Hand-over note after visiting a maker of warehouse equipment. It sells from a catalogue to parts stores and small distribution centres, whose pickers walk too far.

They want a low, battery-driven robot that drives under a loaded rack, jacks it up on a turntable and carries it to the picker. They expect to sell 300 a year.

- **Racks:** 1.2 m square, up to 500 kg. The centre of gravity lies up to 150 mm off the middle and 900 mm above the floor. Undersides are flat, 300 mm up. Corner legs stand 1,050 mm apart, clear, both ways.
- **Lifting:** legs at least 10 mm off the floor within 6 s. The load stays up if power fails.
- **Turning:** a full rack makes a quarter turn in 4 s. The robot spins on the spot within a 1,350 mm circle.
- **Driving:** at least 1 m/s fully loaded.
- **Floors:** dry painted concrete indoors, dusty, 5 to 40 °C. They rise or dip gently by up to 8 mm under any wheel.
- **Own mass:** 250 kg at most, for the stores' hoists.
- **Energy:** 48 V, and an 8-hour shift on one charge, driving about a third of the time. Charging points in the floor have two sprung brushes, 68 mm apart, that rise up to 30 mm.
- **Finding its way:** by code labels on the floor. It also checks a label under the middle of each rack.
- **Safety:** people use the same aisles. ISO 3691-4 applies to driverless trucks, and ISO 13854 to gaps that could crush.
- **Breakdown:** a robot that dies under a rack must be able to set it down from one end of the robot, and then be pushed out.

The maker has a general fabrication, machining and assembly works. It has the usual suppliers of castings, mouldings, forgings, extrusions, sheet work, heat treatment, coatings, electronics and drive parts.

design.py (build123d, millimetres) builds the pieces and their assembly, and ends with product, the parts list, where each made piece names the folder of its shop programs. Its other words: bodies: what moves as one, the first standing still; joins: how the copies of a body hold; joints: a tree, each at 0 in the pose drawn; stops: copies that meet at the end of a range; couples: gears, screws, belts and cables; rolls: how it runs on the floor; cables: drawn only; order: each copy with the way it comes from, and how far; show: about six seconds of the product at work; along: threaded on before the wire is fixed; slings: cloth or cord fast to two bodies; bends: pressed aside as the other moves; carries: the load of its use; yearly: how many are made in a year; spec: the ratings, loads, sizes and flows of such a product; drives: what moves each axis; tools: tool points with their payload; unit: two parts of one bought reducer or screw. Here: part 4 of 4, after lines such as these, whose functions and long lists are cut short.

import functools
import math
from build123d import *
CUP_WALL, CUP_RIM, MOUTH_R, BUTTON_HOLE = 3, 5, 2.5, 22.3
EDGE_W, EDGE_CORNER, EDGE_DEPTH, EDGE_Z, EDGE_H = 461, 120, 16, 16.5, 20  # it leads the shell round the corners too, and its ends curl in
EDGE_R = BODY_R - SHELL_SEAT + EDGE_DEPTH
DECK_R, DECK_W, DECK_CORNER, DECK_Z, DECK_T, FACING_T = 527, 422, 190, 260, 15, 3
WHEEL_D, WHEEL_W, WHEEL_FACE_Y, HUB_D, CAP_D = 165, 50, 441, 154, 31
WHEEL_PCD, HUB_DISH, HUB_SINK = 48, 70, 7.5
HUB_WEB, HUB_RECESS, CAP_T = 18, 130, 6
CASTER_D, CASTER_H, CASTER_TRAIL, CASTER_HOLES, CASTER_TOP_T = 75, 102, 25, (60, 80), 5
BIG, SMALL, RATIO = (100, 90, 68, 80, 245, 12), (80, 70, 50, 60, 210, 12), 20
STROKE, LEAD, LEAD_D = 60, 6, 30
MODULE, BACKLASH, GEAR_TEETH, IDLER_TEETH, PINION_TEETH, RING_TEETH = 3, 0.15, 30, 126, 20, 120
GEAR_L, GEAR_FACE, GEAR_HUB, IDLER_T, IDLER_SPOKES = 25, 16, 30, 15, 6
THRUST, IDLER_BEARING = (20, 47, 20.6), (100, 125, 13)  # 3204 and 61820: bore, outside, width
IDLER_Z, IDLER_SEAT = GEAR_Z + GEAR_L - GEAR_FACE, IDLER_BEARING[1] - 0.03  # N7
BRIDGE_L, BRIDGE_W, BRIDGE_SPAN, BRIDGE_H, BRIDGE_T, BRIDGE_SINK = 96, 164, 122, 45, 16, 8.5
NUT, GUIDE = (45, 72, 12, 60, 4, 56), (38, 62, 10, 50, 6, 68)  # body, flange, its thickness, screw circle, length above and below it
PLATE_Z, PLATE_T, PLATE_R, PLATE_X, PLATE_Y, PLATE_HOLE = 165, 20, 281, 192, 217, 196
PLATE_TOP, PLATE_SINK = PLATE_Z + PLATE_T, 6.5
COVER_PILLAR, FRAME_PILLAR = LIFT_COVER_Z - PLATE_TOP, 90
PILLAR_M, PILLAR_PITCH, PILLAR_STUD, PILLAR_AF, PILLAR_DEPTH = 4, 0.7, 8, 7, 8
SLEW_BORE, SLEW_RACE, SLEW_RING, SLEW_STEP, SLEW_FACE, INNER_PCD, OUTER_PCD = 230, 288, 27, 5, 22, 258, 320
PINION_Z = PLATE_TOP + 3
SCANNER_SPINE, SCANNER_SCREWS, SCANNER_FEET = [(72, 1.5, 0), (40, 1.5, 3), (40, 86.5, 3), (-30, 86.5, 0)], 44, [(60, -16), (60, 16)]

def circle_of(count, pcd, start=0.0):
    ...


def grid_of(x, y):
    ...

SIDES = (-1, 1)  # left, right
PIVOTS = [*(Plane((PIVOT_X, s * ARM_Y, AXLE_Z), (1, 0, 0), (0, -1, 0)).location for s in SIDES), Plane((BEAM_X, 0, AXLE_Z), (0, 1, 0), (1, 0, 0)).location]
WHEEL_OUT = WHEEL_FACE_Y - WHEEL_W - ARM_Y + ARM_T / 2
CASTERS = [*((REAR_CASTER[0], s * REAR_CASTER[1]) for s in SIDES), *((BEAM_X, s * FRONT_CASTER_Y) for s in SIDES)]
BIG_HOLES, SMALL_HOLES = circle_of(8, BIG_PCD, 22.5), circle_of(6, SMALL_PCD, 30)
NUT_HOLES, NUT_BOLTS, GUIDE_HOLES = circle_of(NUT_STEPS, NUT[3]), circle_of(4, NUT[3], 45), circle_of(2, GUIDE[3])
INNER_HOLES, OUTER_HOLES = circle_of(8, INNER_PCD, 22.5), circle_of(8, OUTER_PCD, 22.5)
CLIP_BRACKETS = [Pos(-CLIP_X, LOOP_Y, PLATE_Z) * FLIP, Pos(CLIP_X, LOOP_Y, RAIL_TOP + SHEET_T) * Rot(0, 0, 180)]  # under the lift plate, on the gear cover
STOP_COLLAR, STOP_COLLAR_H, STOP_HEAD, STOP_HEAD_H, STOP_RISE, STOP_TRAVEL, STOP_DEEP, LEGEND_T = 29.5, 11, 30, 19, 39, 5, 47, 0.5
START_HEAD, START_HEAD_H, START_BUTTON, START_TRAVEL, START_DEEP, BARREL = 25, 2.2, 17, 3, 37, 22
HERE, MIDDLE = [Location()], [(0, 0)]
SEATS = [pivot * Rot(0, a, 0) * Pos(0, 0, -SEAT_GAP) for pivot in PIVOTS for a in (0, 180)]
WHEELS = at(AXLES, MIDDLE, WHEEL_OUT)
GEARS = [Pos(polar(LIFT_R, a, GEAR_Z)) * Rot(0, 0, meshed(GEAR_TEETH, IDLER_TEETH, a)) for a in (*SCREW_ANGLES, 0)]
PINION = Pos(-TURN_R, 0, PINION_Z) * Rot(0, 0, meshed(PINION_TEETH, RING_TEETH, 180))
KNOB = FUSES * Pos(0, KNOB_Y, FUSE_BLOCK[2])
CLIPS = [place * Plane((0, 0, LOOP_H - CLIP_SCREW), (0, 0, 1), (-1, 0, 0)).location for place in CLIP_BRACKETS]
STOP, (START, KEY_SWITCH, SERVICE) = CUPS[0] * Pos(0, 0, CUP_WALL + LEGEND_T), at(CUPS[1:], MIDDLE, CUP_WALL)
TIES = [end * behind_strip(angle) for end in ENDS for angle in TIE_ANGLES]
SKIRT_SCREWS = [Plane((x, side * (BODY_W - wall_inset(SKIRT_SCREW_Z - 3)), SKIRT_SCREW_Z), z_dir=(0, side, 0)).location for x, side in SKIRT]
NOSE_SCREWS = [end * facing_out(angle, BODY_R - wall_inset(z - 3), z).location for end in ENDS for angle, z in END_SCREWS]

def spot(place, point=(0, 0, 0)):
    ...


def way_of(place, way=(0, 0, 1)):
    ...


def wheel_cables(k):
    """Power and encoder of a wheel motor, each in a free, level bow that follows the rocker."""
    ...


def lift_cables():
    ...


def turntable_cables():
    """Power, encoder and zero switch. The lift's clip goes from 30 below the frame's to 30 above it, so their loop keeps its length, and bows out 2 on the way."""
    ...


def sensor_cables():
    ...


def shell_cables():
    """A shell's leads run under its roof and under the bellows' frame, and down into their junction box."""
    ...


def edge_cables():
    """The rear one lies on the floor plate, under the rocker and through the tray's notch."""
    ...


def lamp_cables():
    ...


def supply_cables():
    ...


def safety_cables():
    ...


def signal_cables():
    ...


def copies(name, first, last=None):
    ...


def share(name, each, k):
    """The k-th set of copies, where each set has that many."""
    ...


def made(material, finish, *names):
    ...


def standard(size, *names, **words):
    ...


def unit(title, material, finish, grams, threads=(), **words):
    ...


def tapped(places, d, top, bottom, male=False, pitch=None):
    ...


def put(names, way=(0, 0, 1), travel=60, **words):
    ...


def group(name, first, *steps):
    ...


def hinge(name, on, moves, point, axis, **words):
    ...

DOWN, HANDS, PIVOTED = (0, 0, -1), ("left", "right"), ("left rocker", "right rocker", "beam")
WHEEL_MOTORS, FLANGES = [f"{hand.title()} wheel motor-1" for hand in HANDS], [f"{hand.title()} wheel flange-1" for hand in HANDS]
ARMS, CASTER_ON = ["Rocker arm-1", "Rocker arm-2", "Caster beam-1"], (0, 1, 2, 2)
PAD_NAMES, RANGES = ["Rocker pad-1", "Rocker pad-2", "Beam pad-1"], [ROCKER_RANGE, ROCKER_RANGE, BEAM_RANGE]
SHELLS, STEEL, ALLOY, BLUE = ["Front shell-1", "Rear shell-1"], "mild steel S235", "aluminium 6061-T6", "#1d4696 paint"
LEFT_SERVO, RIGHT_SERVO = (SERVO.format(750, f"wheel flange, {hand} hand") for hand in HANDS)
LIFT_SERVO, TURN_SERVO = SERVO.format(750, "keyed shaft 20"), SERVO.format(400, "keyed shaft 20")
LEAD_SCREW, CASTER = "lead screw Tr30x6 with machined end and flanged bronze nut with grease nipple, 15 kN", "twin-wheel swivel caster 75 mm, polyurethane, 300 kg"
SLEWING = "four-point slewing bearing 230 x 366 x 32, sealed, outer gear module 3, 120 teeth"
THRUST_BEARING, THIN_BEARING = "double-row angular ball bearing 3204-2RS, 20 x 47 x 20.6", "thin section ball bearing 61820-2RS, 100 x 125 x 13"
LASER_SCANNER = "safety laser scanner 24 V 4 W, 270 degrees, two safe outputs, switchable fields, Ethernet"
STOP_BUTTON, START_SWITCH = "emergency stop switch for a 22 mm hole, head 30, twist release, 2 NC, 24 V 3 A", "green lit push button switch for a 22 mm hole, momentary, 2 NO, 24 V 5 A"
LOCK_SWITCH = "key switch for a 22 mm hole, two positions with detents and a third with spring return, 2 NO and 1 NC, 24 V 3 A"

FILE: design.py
SERVICE_SOCKET = "power socket for a 22 mm hole with cap, four poles, keyed and touch-proof, 60 V 25 A"
ZERO_SENSOR = "magnetic proximity switch 24 V, flat, 60 mm range, with magnet 25 x 6"
FUSE_BOX = "fuse and distribution block 58 V 150 A with main switch, eight fuses under a lid, return bar, keyed plugs and a 25 A diode input"
MOTOR_NM, PEAK, MOTOR_RPM = 2.39 * RATIO * 0.9, 3, 3000


def caster_steps(k):
    return [put([f"Caster {part}-{k + 1}" for part in ("top", "fork", "wheels")], DOWN), put(share("Caster screw", 4, k), DOWN, 110)]


def pivot_steps(k):
    """The pin is pressed into its arm, and a bushed seat and a circlip go on each end."""
    steps = [put(f"Pivot pin-{k + 1}", way_of(PIVOTS[k]))]
    for n in (2 * k + 1, 2 * k + 2):
        steps += [group(f"seat {n}", f"Bearing seat-{n}", put(f"Pivot bush-{n}", way_of(SEATS[n - 1]), 30)), put(f"@seat {n}", way_of(SEATS[n - 1], DOWN), 40),
                  put(f"Circlip-{n}", way_of(SEATS[n - 1], DOWN), 20)]
    return steps


def rocker_steps(k):
    out, n = (0, SIDES[k], 0), k + 1
    return [group(PIVOTED[k], ARMS[k], put(f"Caster plate-{n}", DOWN), *pivot_steps(k),
                  put([WHEEL_MOTORS[k], FLANGES[k]], (0, -SIDES[k], 0), 80), put(share("Gearbox screw", 8, k), out),
                  group(f"wheel {n}", f"Wheel hub-{n}", {"put": [f"Wheel tread-{n}"], "in_place": "poured"}, put(f"Wheel cap-{n}", out, 20)),
                  put(f"@wheel {n}", out), put(share("Wheel screw", 6, k), out), *caster_steps(k)),
            put("@" + PIVOTED[k], travel=200), put(share("Seat screw", 4, k), travel=120)]


def washer_steps(n, way):
    return [put(f"End washer-{n}", way, 30), put(f"Washer screw-{n}", way, 30)]


def screw_steps(k):
    n = k + 1
    return [put([f"Screw bearing {ring} ring-{n}" for ring in ("inner", "outer")]), put(f"Bearing cover-{n}"), put(share("Cover screw", 3, k)),
            group(f"screw {n}", f"Lift screw-{n}", put(f"Key-{n}", way_of(GEARS[k], (1, 0, 0)), 20), put(f"Screw gear-{n}", DOWN)),
            put(f"@screw {n}"), *washer_steps(n, DOWN)]


def clip_steps(k):
    up, out = way_of(CLIP_BRACKETS[k]), way_of(CLIPS[k])
    return [put(f"Clip bracket-{k + 1}", up), put(share("Clip bracket screw", 2, k), up), put(f"Cable clip-{k + 1}", out, 20), put(f"Clip screw-{k + 1}", out, 20)]


LIFT_STEPS = [
    group("lift drive", "Lift base-1", put(copies("Dowel", 1, 2)), *(step for k in range(4) for step in screw_steps(k)), put("Idler hub-1"),
          group("idler", "Idler gear-1", put(["Idler bearing inner ring-1", "Idler bearing outer ring-1"], DOWN)), put("@idler", travel=200),
          put("Clamp ring-1"), put(["Hub screw-2", "Hub screw-4"]),
          put(copies("Guide post", 1, 2)), *washer_steps(7, DOWN), *washer_steps(8, DOWN), put("Limit bracket-1"), put(copies("Bracket screw", 1, 2), travel=200)),
    put("@lift drive", travel=220), put(copies("Lift base screw", 1, 8), travel=200),
    group("gear cover", "Gear cover-1", put(copies("Clinch nut", 21, 32), DOWN), *clip_steps(1)), put("@gear cover", travel=180),
    put(copies("Harness plate", 1, 3)), put(copies("Harness screw", 1, 6), travel=90), put(copies("Frame pillar", 1, 8)),
    group("cameras", "Camera bracket-1", put("Camera-1"), put("Camera-2", DOWN, 90), put(copies("Camera screw", 1, 4)), put(copies("Camera nut", 1, 4), DOWN)),
    put("@cameras"), put(["Hub screw-1", "Hub screw-3"], travel=130),
    group("lift motor", "Motor bridge-1", put(["Lift motor-1", "Lift motor shaft-1"]), put(copies("Lift motor screw", 1, 4), DOWN),
          put("Key-5", way_of(GEARS[4], (1, 0, 0)), 10), put("Screw gear-5", DOWN), *washer_steps(5, DOWN)),
    put("@lift motor"), put(copies("Bridge screw", 1, 3), travel=160),
    put(copies("Proximity switch", 1, 2), (0, 1, 0), 20), put(copies("Switch screw", 1, 4), (0, 1, 0), 20),
    put(copies("Lift nut", 1, 4), travel=130),  # they are run down their threads, which aren't drawn
    put(copies("Guide bush", 1, 2), travel=130),
    group("turntable", "Lift plate-1", *clip_steps(0), put(["Turntable motor-1", "Turntable motor shaft-1"], DOWN),
          put(copies("Turntable motor screw", 1, 4)), put("Key-6", way_of(PINION, (1, 0, 0)), 10), put("Turntable pinion-1"), *washer_steps(6, (0, 0, 1)),
          put("Camera window-1"), put(copies("Window screw", 1, 4)),
          group("slewing bearing", ["Slewing inner ring-1", "Slewing gear ring-1"], put(copies("Dowel", 3, 4), DOWN)), put("@slewing bearing"), put(copies("Ring screw", 1, 8)),
          put("Limit flag-1", DOWN), put(copies("Flag screw", 1, 2), DOWN),
          put("Zero bracket-1"), put(copies("Bracket screw", 3, 4)), put("Zero switch-1"), put(copies("Switch screw", 5, 6))),
    # The plate goes down on its guide bushes, which stand on their stops. Each nut is then turned up against it, and bolted through its slots.
    put("@turntable", travel=160), put(copies("Plate screw", 1, 4)), put(copies("Flange bolt", 1, 16)), *washer_steps(9, (0, 0, 1)), *washer_steps(10, (0, 0, 1)),
    put(copies("Cover pillar", 1, 8))]

ELECTRIC_STEPS = [
    group("front tray", "Front tray-1", put(copies("Clinch nut", 1, 12), (-1, 0, 0)), put(copies("Standoff", 1, 4), (-1, 0, 0)), put("Edge trim-1"),
          put(["Brake chopper-1", "Servo drive-1", "Converter-1", "Safety controller-1", "Servo drive-2", "Contactor-1"], (1, 0, 0)),
          put(copies("Module screw", 1, 12), (1, 0, 0)), put("Stop board-1", (1, 0, 0)), put(copies("Board screw", 1, 4), (1, 0, 0))),
    group("left tray", "Side tray-1", put(copies("Clinch nut", 13, 16), (0, -1, 0)),
          put(["Controller-1", "Network unit-1"], (0, 1, 0)), put(copies("Module screw", 13, 16), (0, 1, 0))),
    group("right tray", "Side tray-2", put(copies("Clinch nut", 17, 20), (0, 1, 0)),
          put(copies("Servo drive", 3, 4), (0, -1, 0)), put(copies("Module screw", 17, 20), (0, -1, 0))),
    *(put(f"@{name} tray", travel=200) for name in ("front", "left", "right")), put(copies("Tray screw", 1, 8), travel=200),
    group("scanner", "Scanner bracket-1", put(["Scanner foot-1", "Scanner head-1"]), put(copies("Scanner screw", 1, 4), DOWN)),
    put("@scanner", travel=160), put(copies("Bracket screw", 5, 6), travel=200), put("Speaker-1", travel=160), put(copies("Speaker screw", 1, 4)),
    group("charger", "Charging block-1", put(copies("Charging contact", 1, 2), DOWN), put(copies("Charging screw", 1, 4))),
    put("@charger"), put(copies("Block screw", 1, 2)), *(put(copies(name, 1, 2)) for name in ("Cable lug", "Spring washer", "Terminal screw")),
    put(copies("Junction box", 1, 2)), put(copies("Junction screw", 1, 4)),
    put("Battery-1", travel=200), group("front strap", "Battery strap-1", put(copies("Clinch stud", 1, 2), DOWN)), put("@front strap", travel=200),
    put("Battery strap-2", travel=200), put(copies("Strap screw", 1, 4), travel=200), put(["Fuse block-1", "Main switch knob-1"]), put(copies("Lock nut", 1, 2))]


def shell_steps(k):
    """Lights and buttons go into a shell. It is lowered on before the lift's guard and the deck, and its leads are plugged in through the well."""
    steps = [put(f"Light strip-{k + 1}", (-SIDES[k], 0, 0), 450), *(put(f"Slot bridge-{n + 1}", way_of(TIES[n], DOWN), 20) for n in range(4 * k, 4 * k + 4))]
    for n, side in zip((2 * k + 1, 2 * k + 2), SIDES):
        steps += [put([f"Long bar-{n}", f"Short bar-{n}"], (0, -side, 0), 20), put(f"Lamp-{n}", (0, -side, 0), 20)]
    if k:
        steps += [put("Stop cup-1", way_of(STOP, DOWN)), put("Stop button legend-1", way_of(STOP)), put(["Stop button body-1", "Stop button head-1"], way_of(STOP)),
                  put("Stop button nut-1", way_of(STOP, DOWN)), put("Stop button contacts-1", way_of(STOP, DOWN)),
                  put("Start cup-1", way_of(START, DOWN)), put(["Start button body-1", "Start button-1"], way_of(START)), put("Start button nut-1", way_of(START, DOWN)),
                  put("Start cup-2", way_of(KEY_SWITCH, DOWN)), put(["Key switch body-1", "Key switch barrel-1"], way_of(KEY_SWITCH)), put("Key switch nut-1", way_of(KEY_SWITCH, DOWN)),
                  put("Start cup-3", way_of(SERVICE, DOWN)), put("Service socket-1", way_of(SERVICE)), put("Service socket nut-1", way_of(SERVICE, DOWN))]
    return [put(f"Safety edge-{k + 1}", travel=200), group(f"shell {k + 1}", SHELLS[k], *steps), put(f"@shell {k + 1}", travel=240)]


product = {
    "name": "Under-rack jacking robot with lifting turntable",
    "yearly": 300,
    "pieces": {
        **made(STEEL, "black paint", "Base plate", "Side rail", "Cross rail", "Rocker pad", "Beam pad", "Gusset", "Edge carrier", "Shell bracket",
               "Rocker arm", "Caster beam", "Caster plate"),
        **made("steel DC01", "black paint", "Wheel guard", "Seam stay", "Battery strap", "Camera bracket"),
        **made("steel DC01", "zinc steel", "Front tray", "Side tray", "Harness plate", "Zero bracket", "Limit flag", "Limit bracket", "Scanner bracket",
               "Clip bracket"),
        **made(STEEL, "zinc steel", "Bearing cover", "Clamp ring"),
        **made("steel C45", "ground steel", "Pivot pin", "Guide post"),
        **made("steel C45", "blackened steel", "Screw gear", "Idler gear", "Turntable pinion", "End washer"),
        **made(ALLOY, "aluminium", "Bearing seat", "Lift base", "Lift plate", "Motor bridge", "Idler hub", "Wheel cap", "Deck", "Hatch", "Gear cover",
               "Lift cover", "Bellows frame"),
        **made("ABS", "black plastic", "Slot bridge"),
        **made(ALLOY, "black paint", "Wheel hub", "Spacer ring"),
        **made("TPU", "#1c1c1c rubber", "Wheel tread"),
        **made("phosphor bronze", "bronze", "Guide bush"),
        **made("acrylic", "#26282c plastic", "Deck facing", "Hatch facing"),
        **made("acrylic", "clear", "Camera window"),
        **made("ABS", BLUE, "Front shell", "Rear shell", "Stop cup", "Start cup"),
        **made("PC", "#e4e4ff plastic", "Long bar", "Short bar"),
        **made("acetal (POM)", "black plastic", "Charging block"),
        **made("copper", "copper", "Charging contact"),
        **made("FR4", "green plastic", "Stop board"),
        "Left wheel motor": unit(LEFT_SERVO, "aluminium", "dark grey paint", 6300, tapped(BIG_HOLES, 8, 0, -18)),
        "Right wheel motor": unit(RIGHT_SERVO, "aluminium", "dark grey paint", 6300, tapped(BIG_HOLES, 8, 0, -18)),
        **{f"{hand.title()} wheel flange": unit(title, "steel", "steel", 1300, tapped(circle_of(6, WHEEL_PCD), 6, WHEEL_OUT + WHEEL_W - HUB_WEB, WHEEL_OUT + WHEEL_W - HUB_WEB - 14))
           for hand, title in zip(HANDS, (LEFT_SERVO, RIGHT_SERVO))},
        "Lift motor": unit(LIFT_SERVO, "aluminium", "dark grey paint", 6300, tapped(BIG_HOLES, 8, 0, -18)),
        "Lift motor shaft": unit(LIFT_SERVO, "steel", "steel", 550, tapped(MIDDLE, 6, BRIDGE_H - 0.2, BRIDGE_H - 16.2)),
        "Turntable motor": unit(TURN_SERVO, "aluminium", "dark grey paint", 3400, tapped(SMALL_HOLES, 6, 0, -18)),
        "Turntable motor shaft": unit(TURN_SERVO, "steel", "steel", 370, tapped(MIDDLE, 6, PINION_Z - PLATE_Z + GEAR_L - 0.2, PINION_Z - PLATE_Z + GEAR_L - 16.2)),
        "Lift screw": unit(LEAD_SCREW, "steel C45", "steel", 730, tapped(MIDDLE, 6, GEAR_L + THRUST[2] - 0.2, GEAR_L + THRUST[2] - 16.2)),
        "Lift nut": unit(LEAD_SCREW, "bronze", "bronze", 750, tapped(NUT_HOLES, 6, 0, -NUT[2])),
        "Slewing inner ring": unit(SLEWING, "bearing steel", "steel", 4700),
        "Slewing gear ring": unit(SLEWING, "bearing steel", "blackened steel", 7200, tapped(OUTER_HOLES, 8, SLEW_RING, SLEW_RING - 18)),
        "Screw bearing inner ring": unit(THRUST_BEARING, "bearing steel", "ground steel", 85),
        "Screw bearing outer ring": unit(THRUST_BEARING, "bearing steel", "ground steel", 75),
        "Idler bearing inner ring": unit(THIN_BEARING, "bearing steel", "ground steel", 165),
        "Idler bearing outer ring": unit(THIN_BEARING, "bearing steel", "ground steel", 142),
        "Pivot bush": unit("flanged composite bush 20 x 23 x 21.5, flange 30", "mild steel strip with sintered bronze and PTFE lining", "tin-plated steel", 19.6),
        "Circlip": unit("shaft circlip DIN 471 20 x 1.2, groove 19 x 1.3", "spring steel", "blackened spring steel", 1.3),
        "Buffer": unit("polyurethane buffer 20 x 20, 92 Shore A, stud M6 x 10", "TPU", "black rubber", 12, tapped(MIDDLE, 6, 0, -10, True)),
        "Key": unit("parallel key DIN6885 A 6 x 6 x 20, steel C45", "steel C45", "bright steel", 5.3),
        "Caster top": unit(CASTER, "steel", "zinc steel", 480),
        "Caster fork": unit(CASTER, "steel", "zinc steel", 420),
        "Caster wheels": unit(CASTER, "polyurethane on aluminium", "#a03020 plastic", 520),
        "Battery": unit("lithium iron phosphate battery 48 V 30 Ah, 60 A, 120 A for 10 s, with protection, thermistor, fuse, CAN, key and wake inputs, and two one-way charge ports", "steel", "black paint", 15000),
        "Servo drive": unit("servo drive 48 V 20 A, 60 A peak, CAN, with safe torque off, encoder output and brake output", "aluminium", "black paint", 380),
        "Converter": unit("DC-DC converter 48 V to 24 V 6 A", "aluminium", "aluminium", 400),

        "Contactor": unit("DC contactor 48 V 150 A with mirror contact, coil 24 V 4 W", "pa6", "black plastic", 350),
        "Brake chopper": unit("brake chopper 48 V, on at 57 V, with resistor 2 ohm", "aluminium", "aluminium", 300),
        "Safety controller": unit("safety controller 24 V 5 W, PL d, with two-channel and 8k2 inputs, speed monitor and safe outputs 2 A", "pa6", "yellow plastic", 300),
        "Fuse block": unit(FUSE_BOX, "pa6", "grey plastic", 420),
        "Main switch knob": unit(FUSE_BOX, "pa6", "red plastic", 5),
        "Controller": unit("vehicle controller 24 V 12 W with gyroscope, CAN, Ethernet, I/O and audio", "aluminium", "dark grey paint", 550),
        "Network unit": unit("Ethernet switch and Wi-Fi client 24 V 8 W, powers the cameras", "aluminium", "light grey paint", 400),
        "Scanner foot": unit(LASER_SCANNER, "aluminium", "#d8d8d4 paint", 150, tapped(grid_of(SCANNER_SCREWS, SCANNER_SCREWS), 3, 0, 10)),
        "Scanner head": unit(LASER_SCANNER, "PC", "black plastic", 50),
        "Camera": unit("code reading camera with ring lamp, 24 V 3 W, Ethernet", "aluminium", "black paint", 140),
        "Proximity switch": unit("inductive proximity switch 24 V, flat, 8 mm range on steel", "ABS", "orange plastic", 20),
        "Zero switch": unit(ZERO_SENSOR, "ABS", "orange plastic", 20),
        "Zero magnet": unit(ZERO_SENSOR, "neodymium magnet", "nickel", 22),
        "Speaker": unit("loudspeaker 66 mm, 8 ohm, 5 W", "steel", "black paint", 138),
        "Safety edge": unit("self-adhesive safety edge 20 x 16, EPDM, with contact strip 24 V and 8k2 end resistor", "rubber EPDM", "black rubber", 380),
        "Light strip": unit("cyan LED strip in a flanged soft polyurethane sleeve, 24 V 10 W", "TPU", "#40e8ff plastic", 280),
        "Lamp": unit("white LED module 24 V 1 W", "PC", "white plastic", 18),
        "Junction box": unit("passive junction box with four pairs of keyed plugs, 24 V 4 A", "pa6", "black plastic", 85),
        "Edge trim": unit("self-adhesive edge trim for 2 mm sheet", "rubber EPDM", "black rubber", 2.5),
        "Stop button body": unit(STOP_BUTTON, "pa6", "black plastic", 14, tapped(MIDDLE, BARREL, -13, -0.5, True, 1.5)),
        "Stop button head": unit(STOP_BUTTON, "pa6", "red plastic", 9),
        "Stop button nut": unit(STOP_BUTTON, "pa6", "grey plastic", 4, tapped(MIDDLE, BARREL, -CUP_WALL - LEGEND_T - 6, -CUP_WALL - LEGEND_T, False, 1.5)),
        "Stop button contacts": unit(STOP_BUTTON, "pa6", "grey plastic", 28),
        "Stop button legend": unit("yellow legend ring 38 mm for a 22 mm button", "PC", "yellow plastic", 0.5),
        "Start button body": unit(START_SWITCH, "stainless steel 304", "stainless steel", 29, tapped(MIDDLE, BARREL, 0, -16, True, 1)),
        "Start button": unit(START_SWITCH, "PC", "#20d060 plastic", 2),
        "Start button nut": unit(START_SWITCH, "nickel brass", "nickel", 5, tapped(MIDDLE, BARREL, -CUP_WALL, -CUP_WALL - 3, False, 1)),
        "Key switch body": unit(LOCK_SWITCH, "stainless steel 304", "stainless steel", 29, tapped(MIDDLE, BARREL, 0, -16, True, 1)),
        "Key switch barrel": unit(LOCK_SWITCH, "nickel brass", "nickel", 5),
        "Key switch nut": unit(LOCK_SWITCH, "nickel brass", "nickel", 5, tapped(MIDDLE, BARREL, -CUP_WALL, -CUP_WALL - 3, False, 1)),
        "Service socket": unit(SERVICE_SOCKET, "pa6", "black plastic", 25, tapped(MIDDLE, BARREL, 0, -16, True, 1)),
        "Service socket nut": unit(SERVICE_SOCKET, "nickel brass", "nickel", 5, tapped(MIDDLE, BARREL, -CUP_WALL, -CUP_WALL - 3, False, 1)),
        "Bellows": unit("lift table bellows 620 x 550, four folds, 20 to 120 high, coated polyester fabric, self-adhesive hook-and-loop cuffs", "fabric", "black fabric", 260),
        "Cable clip": unit("rubber-lined steel cable clamp for a bundle of 13 mm, 12 wide, for an M5 screw", "steel", "zinc steel", 7.5),
        **{name: unit(f"male-female hexagon standoff M4 x {length} + {PILLAR_STUD}, {PILLAR_AF} across flats, brass", "brass", "nickel", grams,
                      tapped(MIDDLE, PILLAR_M, -1.5 * PILLAR_PITCH, -PILLAR_STUD, True) + tapped(MIDDLE, PILLAR_M, length, length - PILLAR_DEPTH))
           for name, length, grams in (("Cover pillar", COVER_PILLAR, 10.82), ("Frame pillar", FRAME_PILLAR, 32))},
        "Cable lug": unit("bare ring terminal 6 mm2, M6", "copper", "tin", 3),
        "Spring washer": unit("spring lock washer M6, DIN 7980, square section, 6.1 x 9.9 x 1.6", "spring steel", "zinc steel", 0.5),
        "Flange bolt": unit("hex flange bolt M6 x 30, class 8.8, zinc plated, DIN 6921", "steel", "zinc steel", 11, tapped(MIDDLE, 6, 0, -30, True)),
        **standard("MAGNET 14x3", "Magnet"),
        # All screws but the terminals' come with a locking patch, which isn't drawn
        **standard("ISO2338 8x20", "Dowel"),
        **standard("ISO10642 M6x16", "Washer screw"),
        **standard("ISO7380 M5x10", "Shell screw", finish="blackened steel"),
        **standard("ISO7380 M5x10", "Roof screw", finish="zinc steel"),
        **standard("CLINCH M4", "Clinch nut"),
        **standard("STUD M4x12", "Clinch stud"),
        **standard("ISO10511 M4", "Lock nut"),
        **standard("ISO7380 M4x8", "Lift cover screw"),
        **standard("ISO10642 M4x10", "Bellows frame screw"),
        **standard("STANDOFF M3x10", "Standoff"),
        **standard("ISO4032 M3", "Camera nut"),
        **standard("ISO4762 M3x8", "Board screw", "Speaker screw"),
        **standard("ISO4762 M3x10", "Switch screw", "Scanner screw"),
        **standard("ISO4762 M3x12", "Camera screw"),
        **standard("ISO4762 M4x8", "Module screw", "Harness screw"),
        **standard("ISO4762 M4x10", "Cover screw", "Flag screw", "Clip bracket screw", "Window screw", "Junction screw"),
        **standard("ISO4762 M5x8", "Guard screw", "Tray screw", "Strap screw", "Clip screw"),
        **standard("ISO4762 M5x12", "Bracket screw"),
        **standard("ISO4762 M5x16", "Charging screw"),
        **standard("ISO4762 M5x20", "Block screw"),
        **standard("ISO4762 M5x40", "Hub screw"),
        **standard("ISO4762 M6x16", "Terminal screw"),
        **standard("ISO4762 M6x20", "Wheel screw", finish="blackened steel"),
        **standard("ISO4762 M6x25", "Lift base screw", "Turntable motor screw"),
        **standard("ISO4762 M6x30", "Plate screw"),
        **standard("ISO4762 M8x16", "Caster screw"),
        **standard("ISO4762 M8x20", "Seat screw", "Lift motor screw"),
        **standard("ISO4762 M8x35", "Ring screw", "Gearbox screw"),
        **standard("ISO4762 M8x60", "Bridge screw", "Deck screw"),
    },
    "bodies": {
        "frame": ["Base plate-1"],
        **{PIVOTED[k]: [ARMS[k], f"Pivot pin-{k + 1}", *share("Circlip", 2, k), f"Caster plate-{k + 1}", f"Caster top-{k + 1}", *share("Caster screw", 4, k),
                        WHEEL_MOTORS[k], *share("Gearbox screw", 8, k)] for k in (0, 1)},
        "beam": ["Caster beam-1", "Pivot pin-3", *copies("Circlip", 5, 6), *copies("Caster plate", 3, 4), *copies("Caster top", 3, 4), *copies("Caster screw", 9, 16)],
        **{f"{HANDS[k]} wheel": [FLANGES[k], *(f"Wheel {part}-{k + 1}" for part in ("hub", "tread", "cap")), *share("Wheel screw", 6, k)] for k in (0, 1)},
        **{f"fork {n}": [f"Caster fork-{n}"] for n in range(1, 5)},
        **{f"caster {n}": [f"Caster wheels-{n}"] for n in range(1, 5)},
        **{f"screw {n}": [f"{name}-{n}" for name in ("Lift screw", "Screw gear", "Key", "End washer", "Washer screw", "Screw bearing inner ring")] for n in range(1, 5)},
        "idler": ["Idler gear-1", "Idler bearing outer ring-1"],
        "lift pinion": ["Lift motor shaft-1", "Screw gear-5", "Key-5", "End washer-5", "Washer screw-5"],
        "lift": ["Lift plate-1", *copies("Lift nut", 1, 4), *copies("Guide bush", 1, 2), *copies("Plate screw", 1, 4), *copies("Flange bolt", 1, 16), "Turntable motor-1",
                 *copies("Turntable motor screw", 1, 4), "Slewing inner ring-1", *copies("Ring screw", 1, 8), *copies("Dowel", 3, 4),
                 "Camera window-1", *copies("Window screw", 1, 4), "Lift cover-1", *copies("Cover pillar", 1, 8), *copies("Lift cover screw", 1, 8),
                 "Clip bracket-1", *copies("Clip bracket screw", 1, 2), "Cable clip-1", "Clip screw-1", "Limit flag-1", *copies("Flag screw", 1, 2),
                 "Zero bracket-1", *copies("Bracket screw", 3, 4), "Zero switch-1", *copies("Switch screw", 5, 6)],
        "turntable pinion": ["Turntable motor shaft-1", "Turntable pinion-1", "Key-6", "End washer-6", "Washer screw-6"],
        "turntable": ["Slewing gear ring-1", "Spacer ring-1", "Deck-1", *copies("Deck screw", 1, 8), "Deck facing-1", *copies("Magnet", 1, 8), "Hatch-1", "Hatch facing-1",
                      "Zero magnet-1"],
        "stop head": ["Stop button head-1"],
        "start button": ["Start button-1"],
        "key barrel": ["Key switch barrel-1"],
        "main knob": ["Main switch knob-1"],
    },
    "joins": [
        *([name, "Base plate-1", "weld"] for name in (*copies("Side rail", 1, 2), *copies("Cross rail", 1, 2), *copies("Rocker pad", 1, 2), "Beam pad-1",
                                                     *copies("Edge carrier", 1, 2), *copies("Shell bracket", 1, 8))),
        *([cross, side, "weld"] for cross in copies("Cross rail", 1, 2) for side in copies("Side rail", 1, 2)),
        *([f"Rocker pad-{n}", f"Side rail-{n}", "weld"] for n in (1, 2)), ["Beam pad-1", "Cross rail-1", "weld"],
        *([gusset, other, "weld"] for k, pair in enumerate((("Rocker pad-1", "Side rail-1"), ("Rocker pad-2", "Side rail-2"), ("Beam pad-1", "Cross rail-1")))
          for gusset in share("Gusset", 2, k) for other in pair),
        *([f"Seam stay-{n}", f"Wheel guard-{n}", "weld"] for n in (1, 2)),
        *([nut, sheet, "press"] for sheet, first, last in (("Front tray-1", 1, 12), ("Side tray-1", 13, 16), ("Side tray-2", 17, 20), ("Gear cover-1", 21, 32))
          for nut in copies("Clinch nut", first, last)),
        *([name, "Front tray-1", "press"] for name in copies("Standoff", 1, 4)), ["Edge trim-1", "Front tray-1", "glue"],
        *([name, "Battery strap-1", "press"] for name in copies("Clinch stud", 1, 2)),
        ["Bellows-1", "Bellows frame-1", "glue"], ["Bellows-1", "Lift cover-1", "glue"],
        *([f"Caster plate-{k + 1}", ARMS[on], "weld"] for k, on in enumerate(CASTER_ON)),
        *([f"Pivot pin-{k + 1}", ARMS[k], "press"] for k in range(3)),
        *([name, f"Pivot pin-{k + 1}", "snap"] for k in range(3) for name in share("Circlip", 2, k)),
        *([f"Pivot bush-{n}", f"Bearing seat-{n}", "press"] for n in range(1, 7)),
        *([f"Wheel {part}-{n}", f"Wheel hub-{n}", kind] for n in (1, 2) for part, kind in (("tread", "overmould"), ("cap", "press"))),
        ["Idler bearing outer ring-1", "Idler gear-1", "press"],
        *([pin_name, host, "press"] for host, first, last in (("Lift base-1", 1, 2), ("Slewing inner ring-1", 3, 4), ("Rocker pad-1", 5, 8), ("Rocker pad-2", 9, 12), ("Beam pad-1", 13, 16))
          for pin_name in copies("Dowel", first, last)),
        *([f"Magnet-{n}", other, kind] for n in range(1, 9) for other, kind in (("Deck facing-1", "glue"), (f"Deck screw-{n}", "magnet"))),
        ["Zero magnet-1", "Deck-1", "glue"], ["Deck facing-1", "Deck-1", "rests"], ["Hatch-1", "Deck-1", "rests"], ["Hatch facing-1", "Hatch-1", "glue"],
        *([f"Safety edge-{n}", f"Edge carrier-{n}", "glue"] for n in (1, 2)),
        *([f"Light strip-{k + 1}", SHELLS[k], "glue"] for k in (0, 1)),
        *([f"{bar} bar-{k + 1}", other, "glue"] for k in range(4) for bar in ("Long", "Short") for other in (SHELLS[k // 2], f"Lamp-{k + 1}")),
        *([name, SHELLS[k], "glue"] for k in (0, 1) for name in share("Slot bridge", 4, k)),
        *([name, "Rear shell-1", "glue"] for name in ("Stop cup-1", *copies("Start cup", 1, 3))),
    ],
    "joints": [
        # The floor holds the rockers and the beam, through their wheels
        *(hinge(name, "frame", name, spot(pivot), way_of(pivot), range=list(ends), holds_by="load") for name, pivot, ends in zip(PIVOTED, PIVOTS, RANGES)),
        *(hinge(f"{HANDS[k]} wheel", PIVOTED[k], f"{HANDS[k]} wheel", spot(WHEELS[k], (0, 0, WHEEL_W / 2)), (0, -1, 0)) for k in (0, 1)),
        *(hinge(f"swivel {k + 1}", PIVOTED[CASTER_ON[k]], f"fork {k + 1}", (x, y, CASTER_H - 11), (0, 0, 1)) for k, (x, y) in enumerate(CASTERS)),
        *(hinge(f"caster {k + 1}", f"fork {k + 1}", f"caster {k + 1}", (x + CASTER_TRAIL, y, CASTER_D / 2), (0, -1, 0)) for k, (x, y) in enumerate(CASTERS)),
        {"name": "lift", "type": "slide", "on": "frame", "moves": "lift", "at": [0, 0, PLATE_Z], "axis": [0, 0, 1], "range": [0, STROKE]},
        *(hinge(name, "frame", name, spot(place), (0, 0, 1)) for name, place in zip(("screw 1", "screw 2", "screw 3", "screw 4", "lift pinion"), GEARS)),
        hinge("idler", "frame", "idler", (0, 0, IDLER_Z + IDLER_BEARING[2] / 2), (0, 0, 1)),
        hinge("turntable", "lift", "turntable", (0, 0, PLATE_TOP + SLEW_RING / 2), (0, 0, 1)),
        hinge("turntable pinion", "lift", "turntable pinion", spot(PINION), (0, 0, 1)),
        {"name": "stop", "type": "slide", "on": "frame", "moves": "stop head", "at": spot(STOP, (0, 0, STOP_RISE)), "axis": way_of(STOP, DOWN), "range": [0, STOP_TRAVEL]},
        {"name": "start", "type": "slide", "on": "frame", "moves": "start button", "at": spot(START, (0, 0, START_HEAD_H)), "axis": way_of(START, DOWN), "range": [0, START_TRAVEL]},
        # Off, run (as drawn), and brake release, from which it springs back
        hinge("key", "frame", "key barrel", spot(KEY_SWITCH, (0, 0, START_HEAD_H)), way_of(KEY_SWITCH, DOWN), range=[-45, 45], holds_by=["Key switch barrel-1", "Key switch body-1"]),
        # On (as drawn), off
        hinge("main switch", "frame", "main knob", spot(KNOB), (0, 0, 1), range=[0, 90], holds_by=["Main switch knob-1", "Fuse block-1"]),
    ],
    "stops": [
        {"joint": "lift", "at": 0, "between": ["Guide bush-1", "Guide post-1"]},
        {"joint": "lift", "at": STROKE, "between": ["Guide bush-1", "End washer-9"]},
        *({"joint": PIVOTED[k], "at": angle, "between": [ARMS[k], PAD_NAMES[k]]} for k in range(3) for angle in RANGES[k]),
    ],
    "bends": [[buffer, ARMS[k]] for k in range(3) for buffer in share("Buffer", 2, k)],
    "slings": [["Bellows-1", "frame", "lift"]],
    # The motor's pinion drives the idler, and all four screws raise the plate; listed from the plate back, through one screw
    "couples": [
        {"follows": "screw 1", "drive": "lift", "ratio": -360 / LEAD, "between": ["Lift screw-1", "Lift nut-1"], "unit": True},
        {"follows": "idler", "drive": "screw 1", "ratio": -GEAR_TEETH / IDLER_TEETH, "between": ["Idler gear-1", "Screw gear-1"]},
        *({"follows": name, "drive": "idler", "ratio": -IDLER_TEETH / GEAR_TEETH, "between": [f"Screw gear-{n}", "Idler gear-1"]}
          for n, name in enumerate(("screw 2", "screw 3", "screw 4", "lift pinion"), 2)),
        {"follows": "turntable pinion", "drive": "turntable", "ratio": -RING_TEETH / PINION_TEETH, "between": ["Turntable pinion-1", "Slewing gear ring-1"]},
    ],
    "rolls": {"along": [-1, 0, 0], "wheels": [*([f"{HANDS[k]} wheel", f"Wheel tread-{k + 1}"] for k in (0, 1)), *([f"caster {n}", f"Caster wheels-{n}"] for n in range(1, 5))]},
    "drives": [
        *({"joint": f"{HANDS[k]} wheel", "by": [WHEEL_MOTORS[k], FLANGES[k]], "rated": round(MOTOR_NM), "peak": round(PEAK * MOTOR_NM), "speed": 6 * MOTOR_RPM / RATIO, "brake": True}
          for k in (0, 1)),
        # The lift's drive is limited to 36 N m of the motor's 43: over 8 kN even with dry screws, and at most 17 kN with greased ones, which the stops bear.
        {"joint": "lift", "by": ["Lift motor-1", "Lift motor shaft-1"], "rated": 8000, "peak": 12000, "speed": LEAD * MOTOR_RPM / RATIO / 60, "brake": True},
        {"joint": "turntable", "by": ["Turntable motor-1", "Turntable motor shaft-1"], "rated": 130, "peak": PEAK * 130, "speed": 90, "brake": True},
    ],
    "tools": [{"on": "Deck-1", "at": [0, 0, DECK_Z + DECK_T + FACING_T], "payload_kg": 500}],
    "carries": [{"on": ["Deck facing-1"], "newtons": 4900}],
    # Rails: 48 V from the battery, 60 A and 120 A for 10 s, to the main switch and fuse block under the hatch (two cores of 10 mm2);
    # both wheels at peak torque and full speed take 107 A.
    # The charging contacts and two poles of the service socket go to the battery's charge ports. These pass current inward only, so the contacts
    # are dead, and a charger's voltage opens them however flat the battery is; charging ends at 95 %.
    # The socket's other two poles feed the fuse block through its diode (25 A). On a 48 V service lead the robot starts without its battery,
    # lowers its load and releases its brakes; it doesn't drive.
    # Switched 48 V from the contactor to four servo drives, 20 A each and 60 A peak (2.5 mm2, fused, as are the cores to the motors), and to the
    # brake chopper, which burns what the battery can't take back. The stop board first charges this rail through 100 ohms, then the contactor closes.
    # 24 V, 6 A, from the converter to the safety controller, the stop board, the controller and the network unit.
    # Each drive feeds its motor and its spring-applied brake (orange) and reads its encoder (green); CAN (violet) chains them to the controller.
    # The safety controller reads the stop button's two poles, both 8k2 edges and the scanner's two outputs (yellow), both wheels' speed (green)
    # and the contactor's mirror contact. Through the stop board it gives each drive two safe-torque-off lines and its brake's 24 V (yellow).
    # The wheel brakes have a safe output of their own, and no other supply.
    #   Scanner: the drives ramp down at 1.3 m/s2, or at 1.0 with the lift raised, then torque goes off and the brakes close at rest. It goes on by itself 2 s after the field is clear.
    #   The field is chosen by speed, and narrowed at the controller's request (grey) to pass between a rack's legs, then at 0.3 m/s at most.
    #   The flanks have no edge, so it turns on the spot only where the scanner has seen its whole circle clear on the way in.
    #   Stop button: the same ramp, 1.3 s at most; after 1.5 s, whatever the drives do, torque and brake supplies are cut and the contactor opens. An edge cuts at once.
    #   Both wait for the start button (grey), whose release is the reset; a welded contactor refuses it. Off a pressed edge it may only creep away.
    #   In reverse, where no scanner looks, speed is held to 0.1 m/s. It stops within the edge's 12 mm: 3 to trip, 2 in the safety controller,
    #   3 while the brakes close against the stop board's 33 V suppressors, and 3 of skid.
    # The key switch (grey) turns the battery off, or lets the start button's second pole wake it. Held against its spring, it asks the safety
    # controller by an NO and an NC contact to release the wheel brakes, so that the robot can be pushed. That is granted only at standstill with
    # torque off, and ends when the key is let go, the stop button or an edge is pressed, or a wheel passes 0.3 m/s.
    # If the controller's gyroscope finds the frame leaning while it lifts, the load is off centre, and it is set down again.
    # The lift's two proximity switches (black), both light strips with their lamps (white) and the speaker (grey) hang on the controller's I/O,
    # and the turntable's switch on its drive's home input; both cameras, the scanner's data and the controller (blue) hang on the network unit.
    # Each shell's leads plug into its junction box; the service socket's plug into battery and fuse block.
    "cables": [*supply_cables(), *safety_cables(), *wheel_cables(0), *wheel_cables(1), *lift_cables(), *turntable_cables(), *signal_cables(), *sensor_cables(),
               *shell_cables(), *edge_cables(), *lamp_cables()],
    "order": [
        {"put": ["Base plate-1"]}, put(copies("Side rail", 1, 2)), put(copies("Cross rail", 1, 2), travel=80), put([*copies("Rocker pad", 1, 2), "Beam pad-1"], travel=80),
        put(copies("Gusset", 1, 6)), put(copies("Edge carrier", 1, 2), travel=80), put(copies("Shell bracket", 1, 8)),
        put(copies("Dowel", 5, 16)), put(copies("Buffer", 1, 6)),
        *rocker_steps(0), *rocker_steps(1),
        group("beam", "Caster beam-1", put(copies("Caster plate", 3, 4), DOWN), *pivot_steps(2), *caster_steps(2), *caster_steps(3)),
        put("@beam", travel=160), put(share("Seat screw", 4, 2), travel=120),
        *(step for n in (1, 2) for step in (group(f"guard {n}", f"Wheel guard-{n}", put(f"Seam stay-{n}")), put(f"@guard {n}", travel=160))),
        put(copies("Guard screw", 1, 4), travel=160),
        *LIFT_STEPS, *ELECTRIC_STEPS, *shell_steps(0), *shell_steps(1),
        *(put(f"Shell screw-{k + 1}", way_of(place), 30) for k, place in enumerate((*SKIRT_SCREWS, *NOSE_SCREWS))), put(copies("Roof screw", 1, 4)),
        put("Bellows frame-1"), put(copies("Bellows frame screw", 1, 8)), put("Bellows-1"), put("Lift cover-1"), put(copies("Lift cover screw", 1, 8)), put("Spacer ring-1"),
        group("deck", "Deck-1", put("Zero magnet-1", DOWN), put("Hatch-1"), put("Hatch facing-1")),
        put("@deck"), put(copies("Deck screw", 1, 8), travel=80), group("facing", "Deck facing-1", put(copies("Magnet", 1, 8), DOWN)), put("@facing"),
    ],
    "show": [{"move": {"roll": 500}, "seconds": 1.5}, {"move": {"lift": STROKE}, "seconds": 2}, {"move": {"turntable": 180}, "seconds": 2},
             {"move": {"roll": 1000}, "seconds": 1.5}, {"move": {"lift": 0}, "seconds": 1.5}],
    "spec": {"size": [2 * EDGE_R, 2 * EDGE_W, DECK_Z + DECK_T + FACING_T], "grams": 200000, "volts": 48, "run_hours": 8},
}
